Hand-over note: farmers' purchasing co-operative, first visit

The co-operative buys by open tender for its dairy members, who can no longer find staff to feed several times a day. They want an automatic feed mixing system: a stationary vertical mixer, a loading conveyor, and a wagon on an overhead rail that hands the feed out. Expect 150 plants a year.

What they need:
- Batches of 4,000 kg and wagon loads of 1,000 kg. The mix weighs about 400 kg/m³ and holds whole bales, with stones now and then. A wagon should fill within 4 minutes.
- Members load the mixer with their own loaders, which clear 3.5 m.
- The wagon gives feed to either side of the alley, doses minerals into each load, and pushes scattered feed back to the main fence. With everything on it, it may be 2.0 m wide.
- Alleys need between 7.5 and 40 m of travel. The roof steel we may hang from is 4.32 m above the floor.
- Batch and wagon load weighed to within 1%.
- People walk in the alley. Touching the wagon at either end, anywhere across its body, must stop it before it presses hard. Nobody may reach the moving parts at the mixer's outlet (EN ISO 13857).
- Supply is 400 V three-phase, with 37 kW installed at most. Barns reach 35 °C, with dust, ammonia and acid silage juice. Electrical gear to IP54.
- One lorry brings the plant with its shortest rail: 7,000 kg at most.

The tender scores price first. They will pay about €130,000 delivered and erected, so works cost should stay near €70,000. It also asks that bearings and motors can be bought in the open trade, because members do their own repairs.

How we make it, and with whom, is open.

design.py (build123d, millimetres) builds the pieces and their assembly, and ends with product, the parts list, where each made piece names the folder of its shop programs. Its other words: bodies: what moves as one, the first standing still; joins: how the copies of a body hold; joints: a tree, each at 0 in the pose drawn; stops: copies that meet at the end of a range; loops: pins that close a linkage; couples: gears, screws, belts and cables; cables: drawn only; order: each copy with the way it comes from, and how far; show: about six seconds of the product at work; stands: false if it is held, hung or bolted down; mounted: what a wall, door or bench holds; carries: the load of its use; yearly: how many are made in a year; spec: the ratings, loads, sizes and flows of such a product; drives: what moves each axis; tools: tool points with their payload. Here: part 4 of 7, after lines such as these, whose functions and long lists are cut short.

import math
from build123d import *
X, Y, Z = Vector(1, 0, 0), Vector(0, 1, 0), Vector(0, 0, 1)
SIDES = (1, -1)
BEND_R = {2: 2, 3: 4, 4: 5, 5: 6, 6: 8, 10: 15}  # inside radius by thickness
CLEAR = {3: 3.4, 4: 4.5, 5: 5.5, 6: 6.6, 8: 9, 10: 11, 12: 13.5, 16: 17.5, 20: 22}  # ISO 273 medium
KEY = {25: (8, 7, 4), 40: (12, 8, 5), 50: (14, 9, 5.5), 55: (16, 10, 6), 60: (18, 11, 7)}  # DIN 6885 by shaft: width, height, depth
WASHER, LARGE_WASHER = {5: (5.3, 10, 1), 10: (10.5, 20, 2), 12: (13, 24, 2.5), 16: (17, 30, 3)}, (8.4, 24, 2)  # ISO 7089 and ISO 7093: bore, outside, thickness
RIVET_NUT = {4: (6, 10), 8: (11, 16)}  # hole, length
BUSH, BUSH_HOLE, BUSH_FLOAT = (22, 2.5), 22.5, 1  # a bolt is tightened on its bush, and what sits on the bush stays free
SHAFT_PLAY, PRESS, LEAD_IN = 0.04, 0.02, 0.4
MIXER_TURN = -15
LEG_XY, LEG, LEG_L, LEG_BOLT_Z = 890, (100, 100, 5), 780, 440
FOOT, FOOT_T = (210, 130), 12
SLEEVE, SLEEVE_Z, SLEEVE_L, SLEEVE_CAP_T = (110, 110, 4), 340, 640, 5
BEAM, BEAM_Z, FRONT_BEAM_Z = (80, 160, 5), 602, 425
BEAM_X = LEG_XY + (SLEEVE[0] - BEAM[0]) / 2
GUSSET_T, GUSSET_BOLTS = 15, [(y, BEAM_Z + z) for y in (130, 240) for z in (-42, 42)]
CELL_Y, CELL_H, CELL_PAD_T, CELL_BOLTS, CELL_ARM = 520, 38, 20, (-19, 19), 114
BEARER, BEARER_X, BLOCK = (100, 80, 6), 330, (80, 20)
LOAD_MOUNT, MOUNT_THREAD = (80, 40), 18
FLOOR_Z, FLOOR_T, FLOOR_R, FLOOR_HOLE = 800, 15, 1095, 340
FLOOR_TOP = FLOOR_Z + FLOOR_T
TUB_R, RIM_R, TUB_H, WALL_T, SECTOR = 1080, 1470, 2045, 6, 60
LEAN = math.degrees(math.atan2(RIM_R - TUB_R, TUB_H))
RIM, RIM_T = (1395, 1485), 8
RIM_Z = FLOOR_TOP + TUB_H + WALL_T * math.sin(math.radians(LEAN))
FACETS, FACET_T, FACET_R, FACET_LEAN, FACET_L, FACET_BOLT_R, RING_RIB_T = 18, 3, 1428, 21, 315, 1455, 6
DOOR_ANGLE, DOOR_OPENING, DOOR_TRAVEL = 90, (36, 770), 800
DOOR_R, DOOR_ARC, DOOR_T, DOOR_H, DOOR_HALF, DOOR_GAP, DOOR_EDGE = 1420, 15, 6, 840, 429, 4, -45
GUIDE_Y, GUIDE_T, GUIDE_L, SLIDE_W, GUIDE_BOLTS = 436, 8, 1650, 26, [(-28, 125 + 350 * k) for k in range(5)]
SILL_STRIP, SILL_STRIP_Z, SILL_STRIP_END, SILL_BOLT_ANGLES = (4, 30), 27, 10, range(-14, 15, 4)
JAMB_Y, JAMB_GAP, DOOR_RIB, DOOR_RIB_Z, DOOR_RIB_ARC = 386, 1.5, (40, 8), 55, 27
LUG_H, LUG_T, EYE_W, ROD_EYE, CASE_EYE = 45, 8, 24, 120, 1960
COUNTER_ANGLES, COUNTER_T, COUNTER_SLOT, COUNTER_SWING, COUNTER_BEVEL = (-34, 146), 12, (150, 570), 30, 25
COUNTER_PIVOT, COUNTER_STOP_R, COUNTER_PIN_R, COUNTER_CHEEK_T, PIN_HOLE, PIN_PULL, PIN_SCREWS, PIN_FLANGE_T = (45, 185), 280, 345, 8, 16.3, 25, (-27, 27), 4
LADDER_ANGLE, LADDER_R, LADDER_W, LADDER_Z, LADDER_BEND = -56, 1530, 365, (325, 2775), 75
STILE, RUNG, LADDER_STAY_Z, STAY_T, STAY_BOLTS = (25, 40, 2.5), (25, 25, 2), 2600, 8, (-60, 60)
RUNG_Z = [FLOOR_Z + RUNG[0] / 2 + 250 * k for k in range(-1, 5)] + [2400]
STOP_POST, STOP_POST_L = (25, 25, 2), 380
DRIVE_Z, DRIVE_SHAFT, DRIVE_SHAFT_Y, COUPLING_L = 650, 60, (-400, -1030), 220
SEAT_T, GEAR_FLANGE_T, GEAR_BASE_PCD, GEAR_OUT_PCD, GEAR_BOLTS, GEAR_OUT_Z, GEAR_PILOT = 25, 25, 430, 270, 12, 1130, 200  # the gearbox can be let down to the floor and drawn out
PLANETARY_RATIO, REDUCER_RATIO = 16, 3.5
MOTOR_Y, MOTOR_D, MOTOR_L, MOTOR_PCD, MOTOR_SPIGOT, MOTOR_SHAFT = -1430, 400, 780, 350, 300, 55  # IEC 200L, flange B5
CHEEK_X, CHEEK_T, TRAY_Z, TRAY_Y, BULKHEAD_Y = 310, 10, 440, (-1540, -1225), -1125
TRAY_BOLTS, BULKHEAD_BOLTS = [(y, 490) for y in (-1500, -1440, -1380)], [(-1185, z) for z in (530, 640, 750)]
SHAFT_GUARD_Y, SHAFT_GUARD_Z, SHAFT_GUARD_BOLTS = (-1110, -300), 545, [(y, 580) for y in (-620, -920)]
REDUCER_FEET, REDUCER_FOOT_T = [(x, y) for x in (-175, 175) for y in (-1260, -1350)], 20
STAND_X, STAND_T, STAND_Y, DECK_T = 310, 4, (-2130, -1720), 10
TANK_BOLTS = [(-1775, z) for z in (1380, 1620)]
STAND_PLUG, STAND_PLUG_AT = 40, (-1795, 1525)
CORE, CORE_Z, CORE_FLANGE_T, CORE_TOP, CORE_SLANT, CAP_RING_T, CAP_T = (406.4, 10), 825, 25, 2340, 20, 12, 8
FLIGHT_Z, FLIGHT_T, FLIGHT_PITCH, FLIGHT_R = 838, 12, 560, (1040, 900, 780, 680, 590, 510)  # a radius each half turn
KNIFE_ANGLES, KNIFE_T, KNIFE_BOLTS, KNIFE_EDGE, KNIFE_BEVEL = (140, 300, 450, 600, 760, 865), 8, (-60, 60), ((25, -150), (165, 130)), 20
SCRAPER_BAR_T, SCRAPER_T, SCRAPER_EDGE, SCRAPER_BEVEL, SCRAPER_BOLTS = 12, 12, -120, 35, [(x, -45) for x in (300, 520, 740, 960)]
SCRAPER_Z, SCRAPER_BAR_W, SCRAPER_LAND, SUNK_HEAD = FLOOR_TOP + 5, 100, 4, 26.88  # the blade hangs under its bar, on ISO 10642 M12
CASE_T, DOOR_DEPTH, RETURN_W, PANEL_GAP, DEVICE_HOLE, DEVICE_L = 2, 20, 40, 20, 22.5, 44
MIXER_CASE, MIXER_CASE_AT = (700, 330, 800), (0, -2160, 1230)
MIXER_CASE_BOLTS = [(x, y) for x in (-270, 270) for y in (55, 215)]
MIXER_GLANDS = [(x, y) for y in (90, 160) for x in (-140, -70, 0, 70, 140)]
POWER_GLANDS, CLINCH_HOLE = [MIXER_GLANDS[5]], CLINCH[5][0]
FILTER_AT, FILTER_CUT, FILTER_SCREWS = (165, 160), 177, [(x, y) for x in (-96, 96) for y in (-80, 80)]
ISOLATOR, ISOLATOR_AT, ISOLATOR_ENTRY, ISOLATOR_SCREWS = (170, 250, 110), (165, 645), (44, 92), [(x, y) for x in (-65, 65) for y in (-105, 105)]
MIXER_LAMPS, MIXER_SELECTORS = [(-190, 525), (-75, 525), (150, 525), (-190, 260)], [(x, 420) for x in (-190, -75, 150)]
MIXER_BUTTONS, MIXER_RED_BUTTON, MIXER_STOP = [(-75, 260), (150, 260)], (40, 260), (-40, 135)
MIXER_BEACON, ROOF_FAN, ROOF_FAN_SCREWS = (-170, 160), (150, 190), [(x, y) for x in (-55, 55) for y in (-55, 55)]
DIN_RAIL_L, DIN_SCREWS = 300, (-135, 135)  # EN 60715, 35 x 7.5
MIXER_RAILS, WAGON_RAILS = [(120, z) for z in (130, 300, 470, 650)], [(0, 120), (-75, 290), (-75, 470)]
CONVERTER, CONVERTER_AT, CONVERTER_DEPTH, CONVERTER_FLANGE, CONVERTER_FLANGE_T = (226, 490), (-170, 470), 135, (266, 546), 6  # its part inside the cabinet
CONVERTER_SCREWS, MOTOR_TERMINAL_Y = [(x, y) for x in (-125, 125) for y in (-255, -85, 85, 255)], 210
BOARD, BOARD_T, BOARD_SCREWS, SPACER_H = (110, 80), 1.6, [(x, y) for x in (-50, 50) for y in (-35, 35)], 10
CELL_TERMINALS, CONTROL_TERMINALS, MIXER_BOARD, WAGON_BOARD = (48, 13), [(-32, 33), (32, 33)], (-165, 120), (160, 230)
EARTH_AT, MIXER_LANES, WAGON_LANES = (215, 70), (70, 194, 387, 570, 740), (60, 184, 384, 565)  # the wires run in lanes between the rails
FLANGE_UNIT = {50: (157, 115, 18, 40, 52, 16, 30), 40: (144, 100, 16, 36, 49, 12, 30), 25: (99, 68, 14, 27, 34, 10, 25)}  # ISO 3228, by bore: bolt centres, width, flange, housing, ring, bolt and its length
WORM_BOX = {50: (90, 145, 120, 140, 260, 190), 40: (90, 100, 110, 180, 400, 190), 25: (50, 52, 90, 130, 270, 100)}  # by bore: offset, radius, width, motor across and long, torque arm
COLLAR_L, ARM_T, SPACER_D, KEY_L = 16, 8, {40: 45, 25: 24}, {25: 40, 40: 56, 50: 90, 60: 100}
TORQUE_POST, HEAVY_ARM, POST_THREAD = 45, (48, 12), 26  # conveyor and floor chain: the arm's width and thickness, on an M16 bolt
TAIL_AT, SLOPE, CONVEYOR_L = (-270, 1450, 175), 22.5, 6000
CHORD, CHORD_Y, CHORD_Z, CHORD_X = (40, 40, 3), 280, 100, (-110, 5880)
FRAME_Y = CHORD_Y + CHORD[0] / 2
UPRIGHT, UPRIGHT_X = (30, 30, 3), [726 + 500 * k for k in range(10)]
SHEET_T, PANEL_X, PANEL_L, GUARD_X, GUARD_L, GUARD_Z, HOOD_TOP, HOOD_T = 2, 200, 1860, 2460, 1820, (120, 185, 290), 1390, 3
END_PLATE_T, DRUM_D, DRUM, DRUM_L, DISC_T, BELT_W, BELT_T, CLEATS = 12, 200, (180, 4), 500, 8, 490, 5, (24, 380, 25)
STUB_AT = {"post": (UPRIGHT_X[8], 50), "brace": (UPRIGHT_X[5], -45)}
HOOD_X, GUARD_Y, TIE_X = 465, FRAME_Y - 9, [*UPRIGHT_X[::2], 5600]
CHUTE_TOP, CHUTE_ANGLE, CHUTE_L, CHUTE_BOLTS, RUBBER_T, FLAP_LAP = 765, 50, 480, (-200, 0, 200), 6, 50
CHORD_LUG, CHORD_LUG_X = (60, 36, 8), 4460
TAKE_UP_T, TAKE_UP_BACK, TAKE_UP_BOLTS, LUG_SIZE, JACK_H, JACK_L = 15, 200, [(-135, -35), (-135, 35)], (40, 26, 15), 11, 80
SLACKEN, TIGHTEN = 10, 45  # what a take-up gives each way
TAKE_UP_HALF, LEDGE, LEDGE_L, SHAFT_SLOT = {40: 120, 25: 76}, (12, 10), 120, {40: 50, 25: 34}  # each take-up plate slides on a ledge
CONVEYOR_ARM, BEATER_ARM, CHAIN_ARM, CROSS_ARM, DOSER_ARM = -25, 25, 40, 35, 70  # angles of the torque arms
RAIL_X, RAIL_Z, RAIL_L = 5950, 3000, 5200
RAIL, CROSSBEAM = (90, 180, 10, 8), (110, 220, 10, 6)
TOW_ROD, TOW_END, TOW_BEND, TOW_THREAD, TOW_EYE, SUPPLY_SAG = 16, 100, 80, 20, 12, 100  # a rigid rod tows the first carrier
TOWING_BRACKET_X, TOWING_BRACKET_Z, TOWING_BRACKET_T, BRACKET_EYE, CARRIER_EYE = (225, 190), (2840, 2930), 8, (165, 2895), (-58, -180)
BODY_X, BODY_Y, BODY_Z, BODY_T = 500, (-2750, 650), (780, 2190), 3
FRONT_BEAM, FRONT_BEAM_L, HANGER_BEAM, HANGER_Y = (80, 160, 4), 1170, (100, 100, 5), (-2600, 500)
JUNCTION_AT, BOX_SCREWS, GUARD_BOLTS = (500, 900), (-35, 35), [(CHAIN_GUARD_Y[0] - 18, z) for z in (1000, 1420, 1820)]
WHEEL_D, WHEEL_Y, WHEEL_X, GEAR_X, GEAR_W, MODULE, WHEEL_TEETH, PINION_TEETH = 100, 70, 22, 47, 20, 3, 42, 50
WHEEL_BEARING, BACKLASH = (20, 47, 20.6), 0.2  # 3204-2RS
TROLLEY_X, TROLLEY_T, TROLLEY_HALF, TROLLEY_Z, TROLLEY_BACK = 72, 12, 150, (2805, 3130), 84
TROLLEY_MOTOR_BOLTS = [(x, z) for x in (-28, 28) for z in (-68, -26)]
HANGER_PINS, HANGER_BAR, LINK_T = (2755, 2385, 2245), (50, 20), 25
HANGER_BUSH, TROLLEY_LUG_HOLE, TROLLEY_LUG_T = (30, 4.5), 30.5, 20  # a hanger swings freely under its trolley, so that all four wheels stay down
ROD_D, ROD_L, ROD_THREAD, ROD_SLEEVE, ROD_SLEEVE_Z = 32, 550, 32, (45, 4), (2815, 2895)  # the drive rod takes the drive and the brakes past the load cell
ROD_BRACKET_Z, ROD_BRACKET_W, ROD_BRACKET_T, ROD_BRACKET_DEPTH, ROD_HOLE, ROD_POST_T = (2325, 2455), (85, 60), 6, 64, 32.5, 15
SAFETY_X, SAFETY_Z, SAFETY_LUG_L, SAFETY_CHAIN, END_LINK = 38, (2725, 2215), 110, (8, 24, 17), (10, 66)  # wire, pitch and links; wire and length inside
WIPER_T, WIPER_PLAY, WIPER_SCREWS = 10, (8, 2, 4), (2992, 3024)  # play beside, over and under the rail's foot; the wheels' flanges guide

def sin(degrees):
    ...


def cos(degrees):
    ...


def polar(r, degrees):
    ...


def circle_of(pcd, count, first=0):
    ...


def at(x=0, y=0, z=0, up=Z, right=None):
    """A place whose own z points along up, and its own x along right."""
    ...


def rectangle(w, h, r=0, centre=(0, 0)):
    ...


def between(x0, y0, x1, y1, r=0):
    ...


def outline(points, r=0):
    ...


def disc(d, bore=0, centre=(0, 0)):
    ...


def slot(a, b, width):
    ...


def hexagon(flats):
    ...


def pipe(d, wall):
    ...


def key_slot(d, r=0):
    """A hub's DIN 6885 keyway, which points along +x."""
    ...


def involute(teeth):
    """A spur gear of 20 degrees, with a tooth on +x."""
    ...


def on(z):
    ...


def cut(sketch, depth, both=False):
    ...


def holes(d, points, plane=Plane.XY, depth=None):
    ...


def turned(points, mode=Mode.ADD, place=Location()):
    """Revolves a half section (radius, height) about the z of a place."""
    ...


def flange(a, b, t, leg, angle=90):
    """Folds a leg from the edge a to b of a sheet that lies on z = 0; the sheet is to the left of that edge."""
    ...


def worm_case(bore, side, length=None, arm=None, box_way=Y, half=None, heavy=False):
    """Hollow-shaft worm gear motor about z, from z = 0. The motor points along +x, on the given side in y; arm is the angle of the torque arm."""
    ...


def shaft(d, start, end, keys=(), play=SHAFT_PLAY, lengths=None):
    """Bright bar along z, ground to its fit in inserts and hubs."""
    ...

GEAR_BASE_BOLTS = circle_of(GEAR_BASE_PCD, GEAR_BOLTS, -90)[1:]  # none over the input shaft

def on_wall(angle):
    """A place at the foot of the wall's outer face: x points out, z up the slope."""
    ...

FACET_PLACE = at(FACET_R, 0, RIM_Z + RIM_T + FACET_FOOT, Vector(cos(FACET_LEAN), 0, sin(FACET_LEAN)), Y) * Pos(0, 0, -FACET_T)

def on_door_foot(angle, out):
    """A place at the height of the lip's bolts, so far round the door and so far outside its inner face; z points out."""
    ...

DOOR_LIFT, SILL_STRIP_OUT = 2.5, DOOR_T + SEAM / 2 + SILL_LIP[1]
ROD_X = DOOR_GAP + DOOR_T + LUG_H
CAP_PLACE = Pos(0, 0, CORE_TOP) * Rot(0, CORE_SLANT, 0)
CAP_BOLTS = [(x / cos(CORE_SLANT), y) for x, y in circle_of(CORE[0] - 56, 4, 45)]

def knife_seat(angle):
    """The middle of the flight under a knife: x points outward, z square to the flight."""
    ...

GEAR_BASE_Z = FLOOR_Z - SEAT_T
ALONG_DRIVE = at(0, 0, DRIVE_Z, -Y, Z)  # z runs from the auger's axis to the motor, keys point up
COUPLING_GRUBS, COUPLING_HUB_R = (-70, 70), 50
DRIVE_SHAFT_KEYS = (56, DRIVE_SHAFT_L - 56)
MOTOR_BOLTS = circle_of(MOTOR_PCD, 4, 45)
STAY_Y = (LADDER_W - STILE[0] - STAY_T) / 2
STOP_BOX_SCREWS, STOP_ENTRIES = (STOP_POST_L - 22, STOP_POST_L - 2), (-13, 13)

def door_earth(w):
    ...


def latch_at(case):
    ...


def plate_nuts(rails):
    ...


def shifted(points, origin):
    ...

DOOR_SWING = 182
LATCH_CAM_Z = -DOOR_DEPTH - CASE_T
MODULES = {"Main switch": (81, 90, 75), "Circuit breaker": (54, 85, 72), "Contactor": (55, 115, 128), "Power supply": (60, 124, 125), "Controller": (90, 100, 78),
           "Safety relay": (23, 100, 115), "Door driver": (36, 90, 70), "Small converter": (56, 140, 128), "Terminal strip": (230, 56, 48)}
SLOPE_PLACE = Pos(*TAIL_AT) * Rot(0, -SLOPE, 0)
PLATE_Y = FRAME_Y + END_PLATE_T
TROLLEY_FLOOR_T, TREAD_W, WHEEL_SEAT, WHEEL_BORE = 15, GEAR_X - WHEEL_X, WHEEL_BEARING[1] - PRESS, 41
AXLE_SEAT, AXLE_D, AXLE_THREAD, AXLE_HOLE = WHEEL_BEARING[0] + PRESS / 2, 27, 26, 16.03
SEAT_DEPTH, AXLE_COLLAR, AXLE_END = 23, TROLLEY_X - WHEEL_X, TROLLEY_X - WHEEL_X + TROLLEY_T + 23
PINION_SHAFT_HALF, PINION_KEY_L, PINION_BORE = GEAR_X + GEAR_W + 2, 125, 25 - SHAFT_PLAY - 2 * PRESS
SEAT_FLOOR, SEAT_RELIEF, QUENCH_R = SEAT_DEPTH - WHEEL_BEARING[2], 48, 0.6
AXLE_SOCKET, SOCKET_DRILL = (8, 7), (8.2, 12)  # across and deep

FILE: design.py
def make_trolley_lug():
    high = TROLLEY_Z[0] - HANGER_PINS[0]
    with BuildPart() as p:
        extrude(outline([(-55, high), (-28, -34), (28, -34), (55, high)], 5), TROLLEY_LUG_T / 2, both=True)
        holes(TROLLEY_LUG_HOLE, [(0, 0)])
    return p.part


TROLLEY_FACE = TROLLEY_X + TROLLEY_T


def make_towing_arm():
    """Stands out from the front trolley's side, with an eye for the festoon's tow rod."""
    low, top = TOWING_BRACKET_Z
    with BuildPart() as p:
        extrude(outline([(TROLLEY_FACE, low), (TOWING_BRACKET_X[0], low), (TOWING_BRACKET_X[1], top), (TROLLEY_FACE, top)], 3), TOWING_BRACKET_T)
        holes(TOW_EYE, [BRACKET_EYE])
    return p.part


def make_rail_wiper():
    """Wraps the rail's foot and sweeps the wheels' track."""
    edge, x, y = TROLLEY_X + TROLLEY_T + 2, RAIL[0] / 2 + WIPER_PLAY[0], RAIL_Z + RAIL[2] + WIPER_PLAY[1]
    with BuildPart() as p:
        extrude(between(-edge, RAIL_Z - 24, edge, RAIL_Z + 36, 5), WIPER_T)
        cut(between(-x, RAIL_Z - WIPER_PLAY[2], x, y), WIPER_T)
        cut(between(-WHEEL_X - 2, y - 1, WHEEL_X + 2, y + 40), WIPER_T)  # clears the fishplates
        holes(CLEAR[5], [(s * (TROLLEY_X + TROLLEY_T / 2), z) for s in SIDES for z in WIPER_SCREWS])
    return p.part


def make_trolley_wheel():
    """Its toothed flange guides it along the rail and takes the drive; the lip in its bore passes the flange's thrust to the bearing."""
    r, seat, relief, width = WHEEL_D / 2, WHEEL_SEAT / 2, SEAT_RELIEF / 2, TREAD_W + GEAR_W
    with BuildPart() as p:
        turned([(0, 0), (r - 1, 0), (r, 1), (r, TREAD_W), (0, TREAD_W)])
        extrude(on(TREAD_W) * involute(WHEEL_TEETH), GEAR_W)
        turned([(0, 0), (WHEEL_BORE / 2, 0), (WHEEL_BORE / 2, SEAT_FLOOR), (seat, SEAT_FLOOR), (seat, SEAT_DEPTH), (relief, SEAT_DEPTH + 2), (relief, width), (0, width)], Mode.SUBTRACT)
        corners = [(seat, SEAT_FLOOR), (r, TREAD_W)]
        fillet([e for e in p.edges().filter_by(GeomType.CIRCLE) if any(math.dist(c, (e.radius, e.arc_center.Z)) < 0.01 for c in corners)], QUENCH_R)
    return p.part


def make_wheel_bearing_outer():
    with BuildPart() as p:
        extrude(disc(WHEEL_BEARING[1]), WHEEL_BEARING[2])
        fillet(p.edges().filter_by(GeomType.CIRCLE), 1)
        Hole(14.5)
    return p.part


def make_wheel_bearing_inner():
    with BuildPart() as p:
        extrude(disc(28.9, WHEEL_BEARING[0]), WHEEL_BEARING[2])
    return p.part


def make_wheel_axle():
    """A key in its hexagon socket holds it while the nut is turned."""
    r, drill, tip = AXLE_SEAT / 2, SOCKET_DRILL[0] / 2, AXLE_END - SOCKET_DRILL[1]
    with BuildPart() as p:
        turned([(0, 1), (r - 0.7, 1), (r, 1.7), (r, SEAT_DEPTH), (AXLE_D / 2, SEAT_DEPTH), (AXLE_D / 2, AXLE_COLLAR), (8, AXLE_COLLAR), (8, AXLE_END - 1.5), (6.5, AXLE_END),
                (drill, AXLE_END), (drill, tip + drill * sin(20) / cos(20)), (0, tip)])
        cut(on(AXLE_END) * hexagon(AXLE_SOCKET[0]), -AXLE_SOCKET[1])
    return p.part


def make_drive_gear():
    with BuildPart() as p:
        extrude(involute(PINION_TEETH), GEAR_W)
        turned([(0, 0), (13, 0), (PINION_BORE / 2, 0.5), (PINION_BORE / 2, GEAR_W), (0, GEAR_W)], Mode.SUBTRACT)
        cut(key_slot(25, QUENCH_R), GEAR_W)
    return p.part


def make_trolley_shaft():
    """Slides in the gear motor; the two gears are pressed on its ends."""
    return shaft(25, -PINION_SHAFT_HALF, PINION_SHAFT_HALF, [0], lengths=[PINION_KEY_L])


TRAVEL_TAPS = [(-z, WORM_BOX[25][2] / 2 + x) for x, z in TROLLEY_MOTOR_BOLTS]


def make_travel_gear_motor():
    with BuildPart() as p:
        add(worm_case(25, 1, 360, box_way=(X - Y).normalized(), half=TROLLEY_BACK))
        holes(8, TRAVEL_TAPS, Plane.YZ.offset(-TROLLEY_BACK), 18)
    return p.part


def make_hanger_bush():
    """Precision tube, clamped between the hanger bars; it turns in the trolley's lug."""
    with BuildPart() as p:
        extrude(pipe(*HANGER_BUSH), LINK_T / 2, both=True)
    return p.part


def make_hanger_bar():
    with BuildPart() as p:
        extrude(on(-32) * rectangle(*HANGER_BAR), HANGER_PINS[0] - HANGER_PINS[1] + 64)
        holes(20.5, [(0, 0), (0, HANGER_PINS[0] - HANGER_PINS[1])], Plane.XZ)
    return p.part


def make_hanger_load_cell():
    """Its bolts clamp only the ball in each eye, so that it takes nothing but a pull."""
    span = HANGER_PINS[1] - HANGER_PINS[2]
    with BuildPart() as p:
        extrude(slot((0, 0), (0, span), 68), LINK_T / 2 - 4, both=True)
        extrude(rectangle(76, 50, 6, (0, span / 2)), LINK_T / 2 + 9, both=True)
        for y in (0, span):
            extrude(disc(30, centre=(0, y)), LINK_T / 2, both=True)
        holes(20.5, [(0, 0), (0, span)])
    return p.part


ROD_AT = (TROLLEY_FACE + ROD_SLEEVE[0] / 2, TOWING_BRACKET_T + ROD_SLEEVE[0] / 2 - TROLLEY_HALF)  # from the front hanger
ROD_POST_X = ROD_AT[0] - ROD_D / 2 - 10


def make_drive_rod():
    """Stands on the wagon and slides in the trolley's sleeve, so that it takes the drive but no weight."""
    with BuildPart() as p:
        add(shaft(ROD_D, 0, ROD_L))
        holes(16, [(0, 0)], depth=ROD_THREAD)
    return p.part


def make_rod_sleeve():
    with BuildPart() as p:
        extrude(pipe(*ROD_SLEEVE), ROD_SLEEVE_Z[1] - ROD_SLEEVE_Z[0])
    return p.part


def make_rod_bracket():
    """A web with two flanges: the rod passes through the upper one and is bolted to the lower."""
    t, fold = ROD_BRACKET_T, ROD_BRACKET_T + BEND_R[ROD_BRACKET_T]
    low, top, (foot, head) = ROD_BRACKET_Z[0] + fold, ROD_BRACKET_Z[1] - fold, ROD_BRACKET_W
    with BuildPart() as p:
        extrude(outline([(0, low), (foot, low), (head, top), (0, top)]), t)
        flange((0, low), (foot, low), t, ROD_BRACKET_DEPTH - fold, -90)
        flange((head, top), (0, top), t, ROD_BRACKET_DEPTH - fold, -90)
        for d, z in zip((CLEAR[16], ROD_HOLE), ROD_BRACKET_Z):
            holes(d, [(ROD_AT[0] - ROD_POST_X, t - ROD_BRACKET_DEPTH / 2)], Plane.XZ.offset(-z), 2 * t)
    return p.part


def make_rod_post():
    """Stands on the header, and reaches down between the front wall and the hanger beam."""
    wall, beam, rim = BODY_Y[0] - HANGER_Y[0], -HANGER_BEAM[0] / 2, BODY_Z[1]
    front, back = (ROD_AT[1] + s * ROD_BRACKET_DEPTH / 2 for s in (-1, 1))
    with BuildPart() as p:
        extrude(outline([(wall - 45, rim), (wall, rim), (wall, rim - 90), (beam, rim - 90), (beam, rim + 30), (back, ROD_BRACKET_Z[1]), (front, ROD_BRACKET_Z[1]),
                         (front, ROD_BRACKET_Z[0]), (wall - 45, rim + 15)]), ROD_POST_T)
    return p.part


def make_safety_lug():
    with BuildPart() as p:
        extrude(on(-30) * rectangle(*HANGER_BAR), SAFETY_LUG_L)
        holes(16, [(0, 0)], Plane.XZ)
    return p.part


def chain_link(wire, inside, length, place):
    """Hangs down from the x = 0 of a place; its wire is drawn with eight sides"""
    with BuildPart() as p:
        extrude(slot((inside / 2, 0), (length - inside / 2, 0), inside + 2 * wire), wire / 2, both=True)
        cut(slot((inside / 2, 0), (length - inside / 2, 0), inside), wire, both=True)
        chamfer(p.faces().filter_by(Axis.Z).edges(), 0.28 * wire)
    return place * p.part


def make_safety_chain():
    """Catches the wagon if a hanger breaks; it hangs slack in its lower end link, and so is not weighed past the cell."""
    (wire, pitch, count), (end_wire, end_l), half = SAFETY_CHAIN, END_LINK, CLEAR[16] / 2
    aside, span = half - wire / 2 + 0.3, SAFETY_Z[0] - SAFETY_Z[1]
    with BuildPart() as p:
        add([chain_link(end_wire, 2 * half, end_l, Pos(x)) for x in (-half, span + half - end_l)])
        add([chain_link(wire, 11, pitch + 1, Pos(end_l - half - 2 + k * (pitch - 0.5), aside) * Rot(90 * (k + 1), 0, 0)) for k in range(count)])
    return p.part


# ======================================================================== Where each copy goes, and in which order

PLACES, BODIES, JOINS, JOINTS, COUPLES, DRIVES, STOPS = {}, {"frame": []}, [], [], [], [], []
HERE, FLIP = Location(), Rot(180, 0, 0)
MIXER, WAGON = Rot(0, 0, MIXER_TURN), Pos(RAIL_X, 0, 0)


def numbers(vector):
    return [round(v, 5) + 0.0 for v in vector]


def point(place, x=0, y=0, z=0):
    return numbers((place * Pos(x, y, z)).position)


def direction(place, way):
    return numbers(Vector(point(place, *way)) - place.position)


def listed(things):
    return list(things) if isinstance(things, (list, tuple)) else [things]


def spots(place, points, z=0):
    return [place * Pos(x, y, z) for x, y in points]


def join(how, these, those):
    """Joins copies pair by pair; the shorter list is repeated."""
    these, those = listed(these), listed(those)
    JOINS.extend([these[k % len(these)], those[k % len(those)], how] for k in range(max(len(these), len(those))))


def weld(these, *others):
    for those in others:
        join("weld", these, those)

class Stage:
    """What is built up in one place, step by step. Places and ways are given in its frame."""

    def __init__(self, name, frame=HERE, body="frame"):
        self.name, self.frame, self.body, self.steps = name, frame, body, []

    def copy(self, piece, place, body=None):
        PLACES.setdefault(piece, []).append(self.frame * place)
        name = f"{piece}-{len(PLACES[piece])}"
        BODIES.setdefault(body or self.body, []).append(name)
        return name

    def step(self, names, way, place=HERE):
        """way is the move from its place outward, or a list of moves."""
        moves = [direction(self.frame * place, move) for move in listed(way)]
        course = {"path": moves} if len(moves) > 1 else {"from": numbers(Vector(moves[0]).normalized()), "travel": round(way.length, 1)}
        if self.steps and {**self.steps[-1], "put": 0} == {"put": 0, **course} and self.gathering == names[0].rsplit("-", 1)[0]:
            self.steps[-1]["put"] += names
        else:
            self.steps.append({"put": list(names), **(course if self.steps else {})})
        self.gathering = None

    def fit(self, piece, places, way=Z * 300, to=(), own=False, body=None, together=False):
        """Puts in a copy at each place and welds it to others; own: way is in the copy's frame."""
        names = []
        for place in listed(places):
            self.gathering = piece if together and names else None
            names.append(self.copy(piece, place, body))
            self.step(names[-1:], way, place if own else HERE)
        weld(names, *to)
        return names

    def unit(self, place, way, *parts):
        """A bought unit comes as one, along a way in its own frame; parts are (piece, body) or (piece, body, place in it)."""
        names = [self.copy(piece, place * (shift[0] if shift else HERE), body) for piece, body, *shift in parts]
        self.gathering = None
        self.step(names, way, place)
        return names

    def screw(self, piece, places, length, body=None, then=()):
        """then: the moves that take it out into the open, once it is unscrewed."""
        if then:
            return [self.fit(piece, place, [Vector(direction(place, Z * (length + 2))), *then], body=body)[0] for place in listed(places)]
        return self.fit(piece, places, Z * (length + 2), own=True, body=body, together=True)

    def washer(self, piece, t, places, body=None):
        """Gives the places on top of the washers."""
        self.screw(piece, places, 10, body)
        return [place * Pos(0, 0, t) for place in listed(places)]

    def bolt(self, d, length, places, grip=None, body=None, then=(), nut_way=()):
        """Bolts through a grip get lock nuts; the others go into tapped holes, with thread lock."""
        names = self.screw(f"{'Bolt' if grip else 'Thread lock bolt'} M{d}x{length}", places, length, body, then)
        if grip:
            self.nut(d, places, grip, length, body, nut_way)
        return names

    def nut(self, d, heads, grip, length, body=None, then=()):
        self.screw(f"Lock nut M{d}", [place * Pos(0, 0, -grip) * FLIP for place in listed(heads)], length - grip, body, then)

    def pan(self, d, length, places, body=None, then=()):
        return self.screw(f"Thread lock screw M{d}x{length}", places, length, body, then)

    def rivet_nuts(self, places, sheet):
        join("crimp", self.screw("Rivet nut M8", places, RIVET_NUT[8][1]), sheet)
        return places

    def grub(self, d, length, hub, r, z, body=None, then=()):
        return self.screw(f"Thread lock grub screw M{d}x{length}", hub * at(0, r + length, z, Y), length, body, then)

    def key(self, d, shaft_place, z, body=None, length=None):
        width, height, depth = KEY[d]
        return self.screw(f"Key {width}x{height}x{length or KEY_L[d]}", shaft_place * at(d / 2 - depth, 0, z, X), 2 * height, body)

    def bearing(self, bore, place, body, then=()):
        """A flange bearing, slid over its shaft and bolted."""
        centres, _, foot, _, _, d, length = FLANGE_UNIT[bore]
        size = 200 + bore // 5
        way = [Vector(direction(place.inverse(), move)) for move in then] or Z * 260
        self.unit(place, way, (f"Flange bearing {size} housing", None), (f"Flange bearing {size} ring", body))
        self.bolt(d, length, spots(place, [(s * centres / 2, 0) for s in SIDES], foot), then=then)

    def lock(self, bore, place, body, then=()):
        self.grub(6, 8, place, (bore - SHAFT_PLAY) / 2, FLANGE_UNIT[bore][3] + 6, body, then)

    def gear_motor(self, name, bore, place, body, arm, spacer=None, gap=0):
        """Slid over its keyed shaft; the torque arm is bolted through a spacer, or to a welded post."""
        names = self.unit(place, Z * (WORM_BOX[bore][2] + 24), (name, None), (f"{name} output", body))
        self.grub(6, 8, place, (bore - SHAFT_PLAY) / 2, WORM_BOX[bore][2] + COLLAR_L / 2, body)
        eye = place * Rot(0, 0, arm) * Pos(WORM_BOX[bore][5], 0, 0)
        if spacer:
            self.fit(spacer, eye * Pos(0, 0, -gap), Y * math.copysign(SPACER_D[bore] + 6, arm), own=True)
            self.bolt(10, gap + ARM_T + 11, eye * Pos(0, 0, ARM_T))
        else:
            self.bolt(16, 35, eye * Pos(0, 0, HEAVY_ARM[1]))
        return names

    def small_box(self, piece, place, way):
        self.fit(piece, place, way, own=True)
        self.pan(4, 8, spots(place, [(x, 0) for x in BOX_SCREWS], 4))

    def wind(self, piece, places):
        """A belt is threaded and laced, a chain is closed by its link; both are drawn as closed loops that stand still"""
        names = [self.copy(piece, place) for place in listed(places)]
        self.steps += [{"put": [name], "in_place": "wound"} for name in names]
        return names

    def take(self, stage, way=Z * 300):
        """Puts in what was built aside."""
        first = not self.steps
        self.steps.append({"group": stage.name, "steps": stage.steps})
        self.gathering = None
        self.step([f"@{stage.name}"], way)
        if first:
            self.steps[-1] = {"put": [f"@{stage.name}"]}


def joint(name, kind, on_body, place, **words):
    """A joint along the z of a place; it moves the body of the same name."""
    JOINTS.append({"name": name, "type": kind, "on": on_body, "moves": name, "at": point(place), "axis": direction(place, Z), **words})


def drive(name, by, rated, peak, speed, **words):
    DRIVES.append({"joint": name, "by": by, "rated": rated, "peak": peak, "speed": speed, **words})


def couple(follows, driver, between, **words):
    COUPLES.append({"follows": follows, "drive": driver, "between": between, **words})


# ---- Chassis

site = Stage("site")
mixer = Stage("mixer", MIXER)
FEET, sleeve_caps = [], []
for y, name in ((-LEG_XY, "front trestle"), (LEG_XY, "rear trestle")):
    trestle, inward = Stage(name, MIXER), Y * (1 if y < 0 else -1)
    beam = trestle.fit("End beam", at(0, y, FRONT_BEAM_Z if y < 0 else BEAM_Z, X))
    for s in SIDES:
        sleeve = trestle.fit("Leg sleeve", Pos(s * LEG_XY, y, SLEEVE_Z), X * s * 50, [beam])
        sleeve_caps += trestle.fit("Sleeve cap", Pos(s * LEG_XY, y, SLEEVE_Z + SLEEVE_L), Z * 20, [sleeve])
        trestle.fit("Leg gusset", at(s * (BEAM_X + (BEAM[0] + GUSSET_T) / 2), y, 0, inward.cross(Z), inward), X * s * 50, [sleeve])
        leg = Stage(f"{name} leg {s:+}", MIXER)
        FEET += leg.fit("Foot", Pos(s * LEG_XY, y, 0))
        leg.fit("Leg", Pos(s * LEG_XY, y, FOOT_T), Z * 50, [FEET[-1]])
        trestle.take(leg, -Z * 500)
        eye, grip = at(s * LEG_XY, y, LEG_BOLT_Z, -Y), SLEEVE[1] + BUSH_FLOAT
        trestle.screw("Leg bush", eye, grip)
        trestle.bolt(16, 140, eye * Pos(0, 0, grip / 2), grip)
    mixer.take(trestle, Y * 400)
    if y < 0:
        for s in SIDES:
            side = Stage(f"side beam {s:+}", MIXER)
            beam = side.fit("Side beam", at(s * BEAM_X, 0, BEAM_Z, Y))
            side.fit("Crush tube", [at(s * BEAM_X, k * (LEG_XY - y), z, X) for y, z in GUSSET_BOLTS for k in SIDES], X * 100, [beam], together=True)
            side.fit("Cell pad", [Pos(s * BEAM_X, k * CELL_Y, BEAM_Z + BEAM[1] / 2) for k in SIDES], Z * 30, [beam])
            mixer.take(side, Z * 500)
for s in SIDES:
    mixer.bolt(12, 120, [at(s * (BEAM_X + BEAM[0] / 2 + GUSSET_T), k * (LEG_XY - y), z, X * s) for y, z in GUSSET_BOLTS for k in SIDES], BEAM[0] + GUSSET_T)
CELLS = [Pos(s * BEAM_X, k * CELL_Y, BEAM_Z + BEAM[1] / 2 + CELL_PAD_T) * Rot(0, 0, 90 - 90 * s) for s in SIDES for k in SIDES]
mixer.fit("Mixer load cell", CELLS, together=True)
mixer.bolt(16, 50, [cell * Pos(x, 0, CELL_H - 4) for cell in CELLS for x in CELL_BOLTS])

# ---- Tub

tub = Stage("tub", MIXER)
floor = tub.fit("Floor half", [Rot(0, 0, a) * Pos(0, 0, FLOOR_Z) for a in (0, 180)], X * 50, own=True)
weld(*floor)
tub.fit("Gearbox seat", Pos(0, 0, GEAR_BASE_Z), -Z * 50, floor)
bearers = tub.fit("Cross bearer", [at(0, s * CELL_Y, FLOOR_Z - BEARER[1] / 2, X) for s in SIDES], -Z * 100, floor)
tub.fit("Long bearer", [at(s * BEARER_X, 0, FLOOR_Z - BEARER[1] / 2, Y) for s in SIDES], -Z * 100, [floor, *bearers])
tub.fit("Weigh block", [cell * at(-CELL_ARM, 0, CELL_H + LOAD_MOUNT[1] + BLOCK[1] / 2, Y) for cell in CELLS], -Z * 100, [bearers, [floor[0]] * 2 + [floor[1]] * 2])
sill = tub.fit("Door sill", Rot(0, 0, DOOR_ANGLE) * Pos(0, 0, FLOOR_Z), Y * 150, floor)
ON_LADDER = Rot(0, 0, LADDER_ANGLE)
tub.fit("Lower ladder stay", ON_LADDER * Pos(0, 0, FLOOR_Z - STAY_T), -Z * 100, floor[:1])
walls = {}
for a in range(SECTOR // 2, 360, SECTOR):
    slotted = any(abs(a - b % 360) < SECTOR / 2 for b in COUNTER_ANGLES)
    kind = "Door wall sector" if a == DOOR_ANGLE else "Slotted wall sector" if slotted else "Wall sector"
    walls[a // SECTOR], = tub.fit(kind, Rot(0, 0, a) * Pos(0, 0, FLOOR_TOP), Z * 2100, [floor[90 < a < 270]])
for k, wall in walls.items():
    weld(wall, walls[(k + 1) % len(walls)])
    if k != DOOR_ANGLE // SECTOR:
        tub.fit("Wear band", Rot(0, 0, (k + 0.5) * SECTOR) * Pos(0, 0, FLOOR_TOP), Z * 2100, [wall])
for k, wall in walls.items():
    tub.fit("Rim segment", Rot(0, 0, k * SECTOR) * Pos(0, 0, RIM_Z), Z * 50, [wall, walls[(k - 1) % len(walls)]])


def wall_at(angle):
    return walls[angle % 360 // SECTOR]


cheeks = tub.fit("Drive cheek", [at(s * (CHEEK_X + CHEEK_T / 2), 0, 0, X) for s in SIDES], -Y * 700, [floor, bearers[1]])
shelf = tub.fit("Shelf", HERE, -Y * 500, cheeks)
stand = tub.fit("Cabinet stand", HERE, -Y * 500, shelf)
tub.fit("Cabinet deck", Pos(*MIXER_CASE_AT) * Pos(0, 0, -DECK_T), -Y * 350, stand)
tub.fit("Upper ladder stay", [ON_LADDER * at(0, s * STAY_Y, 0, -Y) for s in SIDES], X * 150, [[wall_at(LADDER_ANGLE + 7 * s) for s in SIDES]], own=True)
ON_DOOR = on_wall(DOOR_ANGLE)
LUG_Y = (EYE_W + LUG_T + BUSH_FLOAT) / 2
tub.fit("Door jamb", [ON_DOOR * at(0, s * (JAMB_Y + GUIDE_T / 2), 0, -Y) for s in SIDES], (X + Y * 0.3) * 150, [wall_at(DOOR_ANGLE), sill], own=True)
tub.fit("Door guide", [ON_DOOR * at(0, s * (GUIDE_Y + GUIDE_T / 2), 0, -Y) for s in SIDES], (X + Y * 0.3) * 150, [wall_at(DOOR_ANGLE)], own=True)
tub.fit("Actuator lug", [ON_DOOR * at(0, s * LUG_Y, CASE_EYE, -Y) for s in SIDES], X * 100, [wall_at(DOOR_ANGLE)], own=True)
PIVOTS = [on_wall(a) * at(COUNTER_PIVOT[0], 0, COUNTER_PIVOT[1], -Y) for a in COUNTER_ANGLES]
COUNTER_GRIP = COUNTER_T + BUSH_FLOAT + 2 * COUNTER_CHEEK_T
for a, pivot in zip(COUNTER_ANGLES, PIVOTS):
    tub.fit("Counter-knife cheek", [pivot * Pos(0, 0, s * (COUNTER_GRIP - COUNTER_CHEEK_T) / 2) for s in SIDES], X * 100, [wall_at(a)], own=True)

planetary = tub.unit(HERE, -Z * 1100, ("Planetary gearbox case", None), ("Planetary gearbox output", "auger"), ("Planetary gearbox input", "drive shaft", ALONG_DRIVE))
tub.bolt(20, 45, [at(x, y, GEAR_BASE_Z - GEAR_FLANGE_T, -Z) for x, y in GEAR_BASE_BOLTS])
tub.fit("Load mount", [cell * Pos(-CELL_ARM, 0, CELL_H) for cell in CELLS], -Z * 30, together=True)
mixer.take(tub, Z * 800)
mixer.bolt(16, 55, [cell * at(-CELL_ARM, 0, 0, -Z) for cell in CELLS])

# ---- Drive line

COUPLINGS = [ALONG_DRIVE * Pos(0, 0, -y - 2 * s) for y, s in zip(DRIVE_SHAFT_Y, SIDES)]
ON_SHAFT, ON_MOTOR = (ALONG_DRIVE * Pos(0, 0, -y) for y in (DRIVE_SHAFT_Y[0], MOTOR_Y))
line = Stage("drive shaft", MIXER, "drive shaft")
line.fit("Drive shaft", ON_SHAFT)
for z, coupling, s in zip(DRIVE_SHAFT_KEYS, COUPLINGS, SIDES):
    line.key(DRIVE_SHAFT, ON_SHAFT, z)
    line.fit("Shaft coupling" if s > 0 else "Shear bolt coupling", coupling, Y * s * 130)
    line.grub(10, 20, coupling, (DRIVE_SHAFT - SHAFT_PLAY) / 2, s * COUPLING_GRUBS[1])
mixer.take(line, -Y * 1950)
mixer.grub(10, 20, COUPLINGS[0], DRIVE_SHAFT / 2, COUPLING_GRUBS[0], "drive shaft")
guard = Stage("shaft guard", MIXER)
trough = guard.fit("Shaft guard", HERE)
for s in SIDES:
    join("press", guard.screw("Clinch nut M5", [at(s * (CHEEK_X - SHEET_T), y, z, -X * s) for y, z in SHAFT_GUARD_BOLTS], 5), trough)
mixer.take(guard, -Y * 1900)
for s in SIDES:
    mixer.pan(5, 16, [at(s * (CHEEK_X + CHEEK_T), y, z, X * s) for y, z in SHAFT_GUARD_BOLTS], then=[Y * 110, -Z * 400])
for piece, bolts in (("Drive bulkhead", BULKHEAD_BOLTS), ("Reducer tray", TRAY_BOLTS)):
    mixer.fit(piece, HERE, -Y * 1100)
    for s in SIDES:
        mixer.bolt(10, 20, [at(s * (CHEEK_X + CHEEK_T), y, z, X * s) for y, z in bolts])
geared = Stage("motor and reducer", MIXER)
reducer = geared.unit(ON_MOTOR, Z, ("Reducer case", None), ("Reducer input", "auger motor"), ("Reducer output", "drive shaft"))
motor = geared.unit(ON_MOTOR, Z * 150, ("Auger motor stator", None), ("Auger motor rotor", "auger motor"))
for x, y in MOTOR_BOLTS:
    head = ON_MOTOR * at(x, y, -20, -Z)
    geared.screw("Bolt M16x60", head, 60)
    geared.nut(16, head, 40, 60, then=[Vector(direction(ON_MOTOR, (x, y, 0)))])
mixer.take(geared, -Y * 1200)
mixer.bolt(16, 55, spots(HERE, REDUCER_FEET, TRAY_Z + REDUCER_FOOT_T), REDUCER_FOOT_T + CHEEK_T, then=[-Y * 1100])
mixer.grub(10, 20, COUPLINGS[1], DRIVE_SHAFT / 2, COUPLING_GRUBS[1], "drive shaft", [-X * 100, Y * 830, -Z * 550])
join("snap", mixer.fit("Stand plug", at(STAND_X, *STAND_PLUG_AT, X), X * 50), stand)
ON_TANK = at(-STAND_X, TANK_BOLTS[0][0], (TANK_BOLTS[0][1] + TANK_BOLTS[1][1]) / 2, -X, -Y)
mixer.fit("Oil tank", ON_TANK, -X * 100)
mixer.bolt(8, 20, [at(-STAND_X - 4, y, z, -X) for y, z in TANK_BOLTS], 4 + STAND_T)

# ---- Auger

auger = Stage("auger", MIXER, "auger")
cores = auger.fit("Lower core", Pos(0, 0, CORE_Z))
core_flange = auger.fit("Core flange", Pos(0, 0, GEAR_OUT_Z), Z * 50, cores)
cores += auger.fit("Upper core", HERE, Z * 50, core_flange)
auger.fit("Cap ring", CAP_PLACE, Z * 200, cores[1:])
flights = auger.fit("Scraper bar", Pos(0, 0, SCRAPER_Z + SCRAPER_T), (X - Y) * 200, cores[:1])
for k in range(len(FLIGHT_R) - 1):
    flights += auger.fit(f"Flight {k + 1}", HERE, Y * (-1) ** k * 1200, [cores[k > 0], flights[-1]])
auger.fit("Scraper", Pos(0, 0, SCRAPER_Z), -Y * 1000)
auger.screw("Scraper screw", spots(HERE, SCRAPER_BOLTS, SCRAPER_Z + SCRAPER_T + SCRAPER_BAR_T), 25)
for a in KNIFE_ANGLES:
    seat, bolts = knife_seat(a), [(0, y) for y in KNIFE_BOLTS]
    auger.fit("Auger knife", seat * Pos(0, 0, -FLIGHT_T / 2 - KNIFE_T), [-Z * 20, X * 700], own=True)
    auger.screw("Knife screw", spots(seat, bolts, FLIGHT_T / 2), 45)
    auger.screw("Lock nut M16", [place * FLIP for place in spots(seat, bolts, -FLIGHT_T / 2 - KNIFE_T)], 25)
mixer.take(auger, Z * 2100)
mixer.bolt(20, 60, spots(HERE, circle_of(GEAR_OUT_PCD, GEAR_BOLTS), GEAR_OUT_Z + CORE_FLANGE_T), body="auger")
mixer.fit("Core cap", CAP_PLACE * Pos(0, 0, CAP_RING_T), Z * 700, body="auger")
mixer.bolt(12, 20, spots(CAP_PLACE, CAP_BOLTS, CAP_RING_T + CAP_T), body="auger")
joint("auger", "hinge", "frame", MIXER * at(0, 0, GEAR_OUT_Z, -Z))
joint("drive shaft", "hinge", "frame", MIXER * ON_SHAFT)
joint("auger motor", "hinge", "frame", MIXER * ON_MOTOR)
couple("drive shaft", "auger", [planetary[2], planetary[1]], ratio=PLANETARY_RATIO, unit=True)
couple("auger motor", "drive shaft", reducer[1:], ratio=REDUCER_RATIO, unit=True)
drive("auger", motor, 10000, 20000, 157)

# ---- Door, counter-knives, guard ring, ladder and stop button

door = Stage("door", MIXER, "door")
plate = door.fit("Door", ON_DOOR * Pos(0, 0, DOOR_LIFT))
door.fit("Door rib", ON_DOOR * Pos(0, 0, DOOR_RIB_Z), X * 100, plate, own=True)
door.fit("Actuator lug", [ON_DOOR * at(DOOR_GAP + DOOR_T, s * LUG_Y, ROD_EYE, -Y) for s in SIDES], X * 100, plate, own=True)
door.fit("Sill lip", ON_DOOR, X * 70, own=True)
door.fit("Sill strip", ON_DOOR, X * 70, own=True)
door.bolt(8, 16, [ON_DOOR * on_door_foot(a, SILL_STRIP_OUT + SILL_STRIP[0]) for a in SILL_BOLT_ANGLES])
door.fit("Door slide", [ON_DOOR * at(0, s * GUIDE_Y, GUIDE_L / 2, Z * s) for s in SIDES], Y * 50, own=True, body="frame")
mixer.take(door, Vector(0, cos(LEAN), sin(LEAN)) * 500)
for s in SIDES:
    heads, grip = [ON_DOOR * at(x, s * (GUIDE_Y + GUIDE_T), z, Y * s) for x, z in GUIDE_BOLTS], GUIDE_T + SLIDE_W
    mixer.screw("Bolt M8x50", heads, 50)
    mixer.screw("Large washer M8", [head * Pos(0, 0, -grip) * FLIP for head in heads], 50 - grip)
    mixer.nut(8, heads, grip + LARGE_WASHER[2], 50, then=[Vector(direction(ON_DOOR, X * 100))])
ram = Stage("door actuator", MIXER)
actuator = ram.unit(ON_DOOR, X * 200, ("Door actuator case", None), ("Door actuator rod", "door"))
EYES = [(ON_DOOR * at(x, 0, s, -Y), body) for x, s, body in ((ROD_X, ROD_EYE, "door"), (LUG_H, CASE_EYE, None))]
for eye, body in EYES:
    ram.screw("Actuator bush", eye, EYE_W, body)
mixer.take(ram, Vector(direction(ON_DOOR, X * 200)))
for eye, body in EYES:
    mixer.bolt(16, 65, eye * Pos(0, 0, LUG_Y + LUG_T / 2), 2 * LUG_Y + LUG_T, body)
joint("door", "slide", "frame", MIXER * ON_DOOR, range=[0, DOOR_TRAVEL])
drive("door", actuator, 7000, 9000, 20, brake=True)
STOPS += [{"joint": "door", "at": end, "between": actuator} for end in (0, DOOR_TRAVEL)]  # its end switches act just ahead of these

for pivot, name in zip(PIVOTS, ("front", "rear")):
    blade, eyes = Stage(f"{name} counter-knife", MIXER), [(0, 0), (0, COUNTER_STOP_R)]
    knife = blade.fit("Counter-knife", pivot * Pos(0, 0, -COUNTER_T / 2), body=blade.name)
    bushes = blade.screw("Counter-knife bush", spots(pivot, eyes), COUNTER_T)
    mixer.take(blade, Vector(direction(pivot, X * 400)))
    mixer.bolt(16, 50, spots(pivot, eyes, COUNTER_GRIP / 2), COUNTER_GRIP)
    seat = pivot * Pos(0, COUNTER_PIN_R, COUNTER_GRIP / 2)
    pin = mixer.unit(seat, Z * 40, ("Index bolt housing", None), ("Index bolt", f"{name} pin"))
    mixer.bolt(8, 12, spots(seat, [(0, y) for y in PIN_SCREWS], PIN_FLANGE_T))
    joint(f"{name} pin", "slide", "frame", MIXER * seat, range=[0, PIN_PULL])
    joint(f"{name} counter-knife", "hinge", "frame", MIXER * pivot, range=[-COUNTER_SWING, 0], after={f"{name} pin": PIN_PULL}, holds_by=pin[1:] + knife)
    STOPS += [{"joint": f"{name} pin", "at": end, "between": pin} for end in (0, PIN_PULL)]
    STOPS += [{"joint": f"{name} counter-knife", "at": end, "between": [knife[0], bushes[1]]} for end in (-COUNTER_SWING, 0)]

ring = Stage("guard ring", MIXER)
FACET_TURNS, facets, ribs = [Rot(0, 0, k * 360 / FACETS) for k in range(FACETS)], [], []
for turn in FACET_TURNS:
    facets += ring.fit("Ring facet", turn * FACET_PLACE, Z * 100, ribs[-1:], own=True)
    ribs += ring.fit("Ring rib", turn * Rot(0, 0, 180 / FACETS) * at(0, 0, RIM_Z + RIM_T, -Y), X * 150, facets[-1:], own=True)
weld(ribs[-1], facets[0])
mixer.take(ring, Z * 50)
mixer.bolt(8, 12, [turn * Pos(FACET_BOLT_R, 0, RIM_Z + RIM_T + FACET_T) for turn in FACET_TURNS])

ladder = Stage("ladder", MIXER * ON_LADDER * at(LADDER_R, 0, 0, X))
hoop = ladder.fit("Ladder hoop", HERE)
for z in RUNG_Z:
    ladder.fit("Drilled rung" if z == RUNG_Z[1] else "Rung", at(0, z, 0, X, Z), Z * 50, hoop)
mixer.take(ladder, Vector(*polar(100, LADDER_ANGLE)))
mixer.bolt(8, 45, [ON_LADDER * Pos(LADDER_R, y, FLOOR_Z + RUNG[0]) for y in STAY_BOLTS], RUNG[0] + STAY_T)
mixer.bolt(8, 45, [ON_LADDER * at(LADDER_R, s * (LADDER_W + STILE[0]) / 2, LADDER_STAY_Z, Y * s) for s in SIDES], STILE[0] + STAY_T)


def stop_station(stage, place, welded_to):
    """A post with a stop button, which faces along +x of the place. The post is listed here, but welded on before the painting"""
    box = place * at(STOP_POST[0] / 2, 0, STOP_POST_L + 46, X)
    post, nuts = stage.fit("Stop post", place, X * 500, welded_to, own=True), [place * at(STOP_POST[0] / 2, 0, z, X) for z in STOP_BOX_SCREWS]
    join("crimp", stage.screw("Rivet nut M4", nuts, 10), post)
    stage.fit("Stop button box", box, Z * 100, own=True)
    stage.pan(4, 10, [nut * Pos(0, 0, 4) for nut in nuts])
    stage.screw("Stop button", box * Pos(0, 0, 50), 44)


ON_POST = Pos(LEG_XY, -LEG_XY, SLEEVE_Z + SLEEVE_L + SLEEVE_CAP_T) * Rot(0, 0, -45)
stop_station(mixer, ON_POST, sleeve_caps[:1])

# ---- Cabinets


def cabinet(kind, case, frame, body, nuts, board):
    """The welded and coated box. Gives its stage, and the face of its mounting plate."""
    _, d, h = case
    box = Stage(f"{kind.lower()} cabinet", frame, body)
    box.shell = box.fit(f"{kind} cabinet shell", HERE)
    back = Stage(f"{kind.lower()} mounting plate", frame * at(0, d - PANEL_GAP + CASE_T, 0, -Y), body)
    plate = back.fit(f"{kind} mounting plate", HERE)
    join("press", back.screw("Clinch nut M5", [place * FLIP for place in spots(HERE, nuts)], 5), plate)
    join("press", back.fit("Board standoff", spots(HERE, shifted(BOARD_SCREWS, board)), -Z * 15, together=True), plate)
    join("press", back.fit("Earth stud", Pos(*EARTH_AT), -Z * 15), plate)
    box.take(back, -Y * (d + 20))
    weld(plate, box.shell)
    box.fit(f"{kind} cabinet floor", HERE, -Z * 80, box.shell)
    box.fit(f"{kind} cabinet roof", at(0, 0, h, -Z, -X), Z * 60, box.shell)
    return box, at(0, d - PANEL_GAP, 0, -Y)


def device(stage, pieces, place, wall=CASE_T, nut="Panel nut", then=()):
    names = stage.unit(place, Z * 50, *((piece, None) if isinstance(piece, str) else piece for piece in listed(pieces)))
    stage.screw(nut, place * Pos(0, 0, -wall) * FLIP, 45, then=then)
    return names


def switchgear(box, panel, glands, rails, rows, board):
    for x, y in glands:
        size = 32 if (x, y) in POWER_GLANDS else 20
        device(box, f"Cable gland M{size}", at(x, y, 0, -Z), nut=f"Gland nut M{size}", then=[Z * 30, -Y * 250])
    box.panel, box.gear = box.frame * panel, {}
    for k, ((x, z), row) in enumerate(zip(rails, rows)):
        rail = box.fit("DIN rail", panel * Pos(x, z), -Y * 350)
        box.pan(5, 10, spots(panel, [(x + s, z) for s in DIN_SCREWS], 1))
        left = x - sum(MODULES[name][0] + 2 for name in row) / 2
        for name in row:
            middle = left + MODULES[name][0] / 2 + 1
            join("snap", box.fit(name, panel * Pos(middle, z), -Y * 350), rail)
            box.gear.setdefault(name, []).append((middle, z, k))
            left += MODULES[name][0] + 2
    box.screw("Lock nut M5", panel * Pos(*EARTH_AT), 10, then=[-Y * 350])
    box.fit("Weighing board", panel * Pos(*board, SPACER_H), -Y * 350)
    box.pan(3, 6, spots(panel, shifted(BOARD_SCREWS, board), SPACER_H + BOARD_T))


DOOR_FACE = at(0, -DOOR_DEPTH, 0, -Y)


def cabinet_door(kind, case, frame, devices, stop):
    name = f"{kind.lower()} cabinet"
    leaf = Stage(f"{name} door", frame, f"{name} door")
    leaf.pan_piece = leaf.fit(f"{kind} cabinet door", DOOR_FACE * Pos(0, 0, -CASE_T))
    stud = DOOR_FACE * Pos(*door_earth(case[0])) * FLIP
    join("press", leaf.fit("Earth stud", stud, -Y * 15), leaf.pan_piece)
    leaf.screw("Lock nut M5", stud * Pos(0, 0, CASE_T), 10)
    foot, lip = leaf.unit(DOOR_FACE * Pos(0, 0, -CASE_T), -Z * 40, (f"{kind} gasket foot", None), (f"{kind} gasket lip", None))
    join("glue", foot, [*leaf.pan_piece, lip])  # foot and lip are extruded as one strip
    for piece, points in devices:
        for place in spots(DOOR_FACE, points):
            device(leaf, piece, place)
    leaf.fit("Stop collar", DOOR_FACE * Pos(*stop), -Y * 50)
    device(leaf, "Stop button", DOOR_FACE * Pos(*stop, 2), CASE_T + 2)
    latch = DOOR_FACE * Pos(*latch_at(case))
    parts = device(leaf, [("Latch housing", None), ("Latch spindle", f"{name} latch")], latch)
    leaf.fit("Latch tongue", latch * Pos(0, 0, LATCH_CAM_Z), Y * 50, body=f"{name} latch")
    leaf.pan(4, 10, latch * Pos(0, 0, LATCH_CAM_Z - 4) * FLIP, f"{name} latch")
    leaf.latch = (f"{name} latch", frame * latch, parts)
    return leaf


def hang(stage, box, leaf, case):
    """Hooks the door's tongue behind the return. The hinges are listed here, but welded on before the coating"""
    (w, _, h), (latch, latch_place, latch_parts) = case, leaf.latch
    inside = stage.frame.inverse() * box.frame
    stage.take(leaf, [X * 20, -Y * 100])
    for z in (130, h - 130):
        halves = stage.unit(inside * Pos(w / 2 - 8, -8, z), (X - Y) * 40, ("Hinge pin half", None), ("Hinge socket half", leaf.name))
        weld(halves, box.shell + leaf.pan_piece)
    joint(leaf.name, "hinge", box.body, box.frame * Pos(w / 2 - 8, -8, h / 2), range=[0, DOOR_SWING], after={latch: 90}, holds_by="hand")
    joint(latch, "hinge", leaf.name, latch_place, range=[0, 90], holds_by=latch_parts)
    STOPS.extend({"joint": latch, "at": end, "between": latch_parts} for end in (0, 90))


MIXER_BOX = MIXER * Pos(*MIXER_CASE_AT)
mixer_case, panel = cabinet("Mixer", MIXER_CASE, MIXER_BOX, "frame", plate_nuts(MIXER_RAILS), MIXER_BOARD)
for s, piece in zip(SIDES, ("Cabinet side panel", "Vented side panel")):
    mixer_case.fit(piece, at(s * MIXER_CASE[0] / 2, MIXER_CASE[1] / 2, MIXER_CASE[2] / 2, X * s), X * s * 20, mixer_case.shell)
ON_CONVERTER = at(0, MIXER_CASE[1] - CASE_T, 0, -Y) * Pos(*CONVERTER_AT)
join("press", mixer_case.screw("Clinch nut M5", [place * FLIP for place in spots(ON_CONVERTER, CONVERTER_SCREWS, -CASE_T)], 5), mixer_case.shell)
FILTER = at(-MIXER_CASE[0] / 2 - CASE_T, *FILTER_AT, -X)
mixer_case.fit("Inlet filter", FILTER, -X * 50)
mixer_case.pan(4, 10, [place * FLIP for place in spots(FILTER, FILTER_SCREWS, -2 * CASE_T)], then=[X * 60, -Y * 300])
ON_ISOLATOR = at(-MIXER_CASE[0] / 2 - CASE_T, *ISOLATOR_AT, -X, -Y)
mixer_case.unit(ON_ISOLATOR, Z * 50, ("Isolator", None), ("Isolator handle", None))
mixer_case.pan(5, 12, [place * FLIP for place in spots(ON_ISOLATOR, ISOLATOR_SCREWS, -2 * CASE_T)], then=[X * 60, -Z * 40, -Y * 300])
device(mixer_case, ["Beacon base", "Beacon lens"], Pos(*MIXER_BEACON, MIXER_CASE[2]))
mixer_case.fit("Roof fan", Pos(*ROOF_FAN, MIXER_CASE[2]), Z * 200)
mixer_case.pan(4, 10, [at(x, y, MIXER_CASE[2] - CASE_T, -Z) for x, y in shifted(ROOF_FAN_SCREWS, ROOF_FAN)], then=[-Z * 60, -Y * 300])
switchgear(mixer_case, panel, MIXER_GLANDS, MIXER_RAILS, [["Terminal strip"], ["Controller", "Safety relay", "Door driver", "Small converter"],
                                                        ["Contactor", "Contactor", "Power supply", "Power supply"], ["Main switch", *["Circuit breaker"] * 2]], MIXER_BOARD)
converter = Stage("auger converter", MIXER_BOX * ON_CONVERTER)
join("glue", converter.fit("Auger converter", HERE), converter.fit("Converter gasket", HERE, -Z * 130))  # by its own adhesive back
mixer_case.take(converter, -Y * 460)

mixer_case.pan(5, 12, spots(ON_CONVERTER, CONVERTER_SCREWS, CONVERTER_FLANGE_T))
mixer.take(mixer_case, [Z * 40, -Y * 400])
mixer.bolt(8, 12, spots(Pos(*MIXER_CASE_AT), MIXER_CASE_BOLTS, CASE_T), then=[Z * 80, -Y * 300])
hang(mixer, mixer_case, cabinet_door("Mixer", MIXER_CASE, MIXER_BOX, [("Pilot lamp", MIXER_LAMPS), ("Selector switch", MIXER_SELECTORS), ("Push button", MIXER_BUTTONS),
                                                                    ("Red push button", [MIXER_RED_BUTTON])], MIXER_STOP), MIXER_CASE)
site.take(mixer)

# ---- Conveyor


def rotor(name, frame, place, shaft_piece, shell, disc_piece, length, sleeve=None):
    """A drum or beater: a tube on two discs, welded to its shaft."""
    stage = Stage(name, frame * place, name)
    spindle = stage.fit(shaft_piece, HERE)
    discs = [stage.fit(disc_piece, Pos(0, 0, s * (length / 2 - 10)), Z * s * 400, spindle)[0] for s in SIDES]
    stage.shell = stage.fit(shell, HERE, -Z * 1200, discs)
    if sleeve:
        stage.lagging = stage.fit(sleeve, HERE, -Z * 1200)
        join("glue", stage.lagging, stage.shell)
    return stage


def lug_place(place):
    return place * at(-TAKE_UP_BACK - SLACKEN - LUG_SIZE[2], 0, 0, X)


def take_up(stage, piece, t, bore, place, body, clamp, grip=None, nut_way=()):
    """A bearing on its plate, which a jack screw pushes along +x of the place."""
    stage.fit(piece, place, Z * 260, own=True)
    d, thick = clamp[0], WASHER[clamp[0]][2]
    stage.bolt(*clamp, stage.washer(f"Washer M{d}", thick, spots(place, TAKE_UP_BOLTS, t)), grip and grip + thick, nut_way=nut_way)
    stage.bearing(bore, place * Pos(0, 0, t), body)
    stage.lock(bore, place * Pos(0, 0, t), body)
    head = place * at(-TAKE_UP_BACK - JACK_L, 0, JACK_H, -X)
    jack = Stage(f"jack screw {len(PLACES.get('Jam nut M10', [])) + 1}", stage.frame * head, stage.body)
    jack.fit(f"Bolt M10x{JACK_L}", HERE)
    jack.fit("Jam nut M10", Pos(0, 0, SLACKEN + LUG_SIZE[2] - JACK_L), -Z * JACK_L)
    stage.take(jack, Vector(direction(head, Z * (SLACKEN + LUG_SIZE[2] + 2))))


CONVEYOR = MIXER * SLOPE_PLACE
LEVEL = SLOPE_PLACE.inverse()
conveyor = Stage("conveyor", CONVEYOR)
panels, stubs, hood = {}, {}, []
TAIL_ENDS = {s: at(0, s * PLATE_Y, 0, Y * s, -X) for s in SIDES}
for s in (-1, 1):
    side, outward = Stage("near truss" if s < 0 else "far truss", CONVEYOR), Y * s
    chords = side.fit("Chord", at(CHORD_X[0], s * CHORD_Y, -CHORD_Z, X))
    uprights = side.fit("Upright", [Pos(x, s * (FRAME_Y - UPRIGHT[1] / 2), 0) for x in UPRIGHT_X], Z * 50, chords, together=True)
    chords += side.fit("Chord", at(CHORD_X[0], s * CHORD_Y, CHORD_Z, X), Z * 50, [uprights])
    panels[s] = side.fit("Side panel", [Pos(PANEL_X + (k + 0.5) * PANEL_L) * Rot(0, 0, 90 - 90 * s) for k in range(3)], -outward * 60, chords)
    tail = side.fit("Tail plate", at(0, s * (FRAME_Y + END_PLATE_T / 2), 0, -Y), outward * 30, chords)
    side.fit("Take-up lug", lug_place(TAIL_ENDS[s]), outward * 30, tail)
    side.fit("Take-up ledge", at(-10, s * (PLATE_Y + LEDGE[0] / 2), -TAKE_UP_HALF[40] - LEDGE[1] / 2, X), outward * 30, tail)
    head = side.fit("Head plate", at(CONVEYOR_L, s * (FRAME_Y + END_PLATE_T / 2), 0, -Y), outward * 30, chords)
    if s > 0:
        side.fit("Torque post", at(CONVEYOR_L, PLATE_Y, 0, Y, -X) * Pos(*polar(WORM_BOX[40][5], CONVEYOR_ARM)), outward * 30, head)
    for kind, (x, z) in STUB_AT.items():
        stubs[kind, s] = side.fit("Strut stub", at(x, s * FRAME_Y, z, outward), outward * 50, [uprights[UPRIGHT_X.index(x)]])
    side.fit("Trough guard", [Pos(GUARD_X + (k + 0.5) * GUARD_L) * Rot(0, 0, 90 - 90 * s) for k in range(2)], Z * 50, chords[1:])
    hood += side.fit("Near hood wall" if s < 0 else "Far hood wall", at(0, s * GUARD_Y + HOOD_T / 2, 0, -Y), Z * 200, chords[1:])
    for chord, k in zip(chords, (-1, 1)):
        side.fit("Chord lug", at(CHORD_LUG_X, s * (FRAME_Y - 6), k * (CHORD_Z - CHORD[1] / 2), -outward, -X * s * k), outward * 50, [chord])
    conveyor.take(side, Y * 100)
    if s < 0:
        ties = conveyor.fit("Scraper tie", at(TIE_X[0], 0, 0, Y), Y * 100)
        ties += conveyor.fit("Frame tie", [at(x, 0, 0, Y) for x in TIE_X[1:]], Y * 100, together=True)
        beds = conveyor.fit("Slider bed", [Pos(PANEL_X + (k + 0.5) * PANEL_L) for k in range(3)], Y * 100)
for s in SIDES:
    weld(beds, panels[s])
    weld(ties, [panels[s][(x - PANEL_X) // PANEL_L] for x in TIE_X])
HOOD = LEVEL * Pos(0, TAIL_AT[1])
CHUTE, TAIL_GUARD = HOOD * Pos(HOOD_T * (1 + sin(CHUTE_ANGLE)) - HOOD_X, 0, CHUTE_TOP) * Rot(0, CHUTE_ANGLE, 0), HOOD * at(-HOOD_X, 0, 0, X)
gables = conveyor.fit("Hood back", TAIL_GUARD, -Z * 100, hood, own=True)
chute = conveyor.fit("Hood chute", CHUTE, Z * 1500, [*hood, gables], own=True)
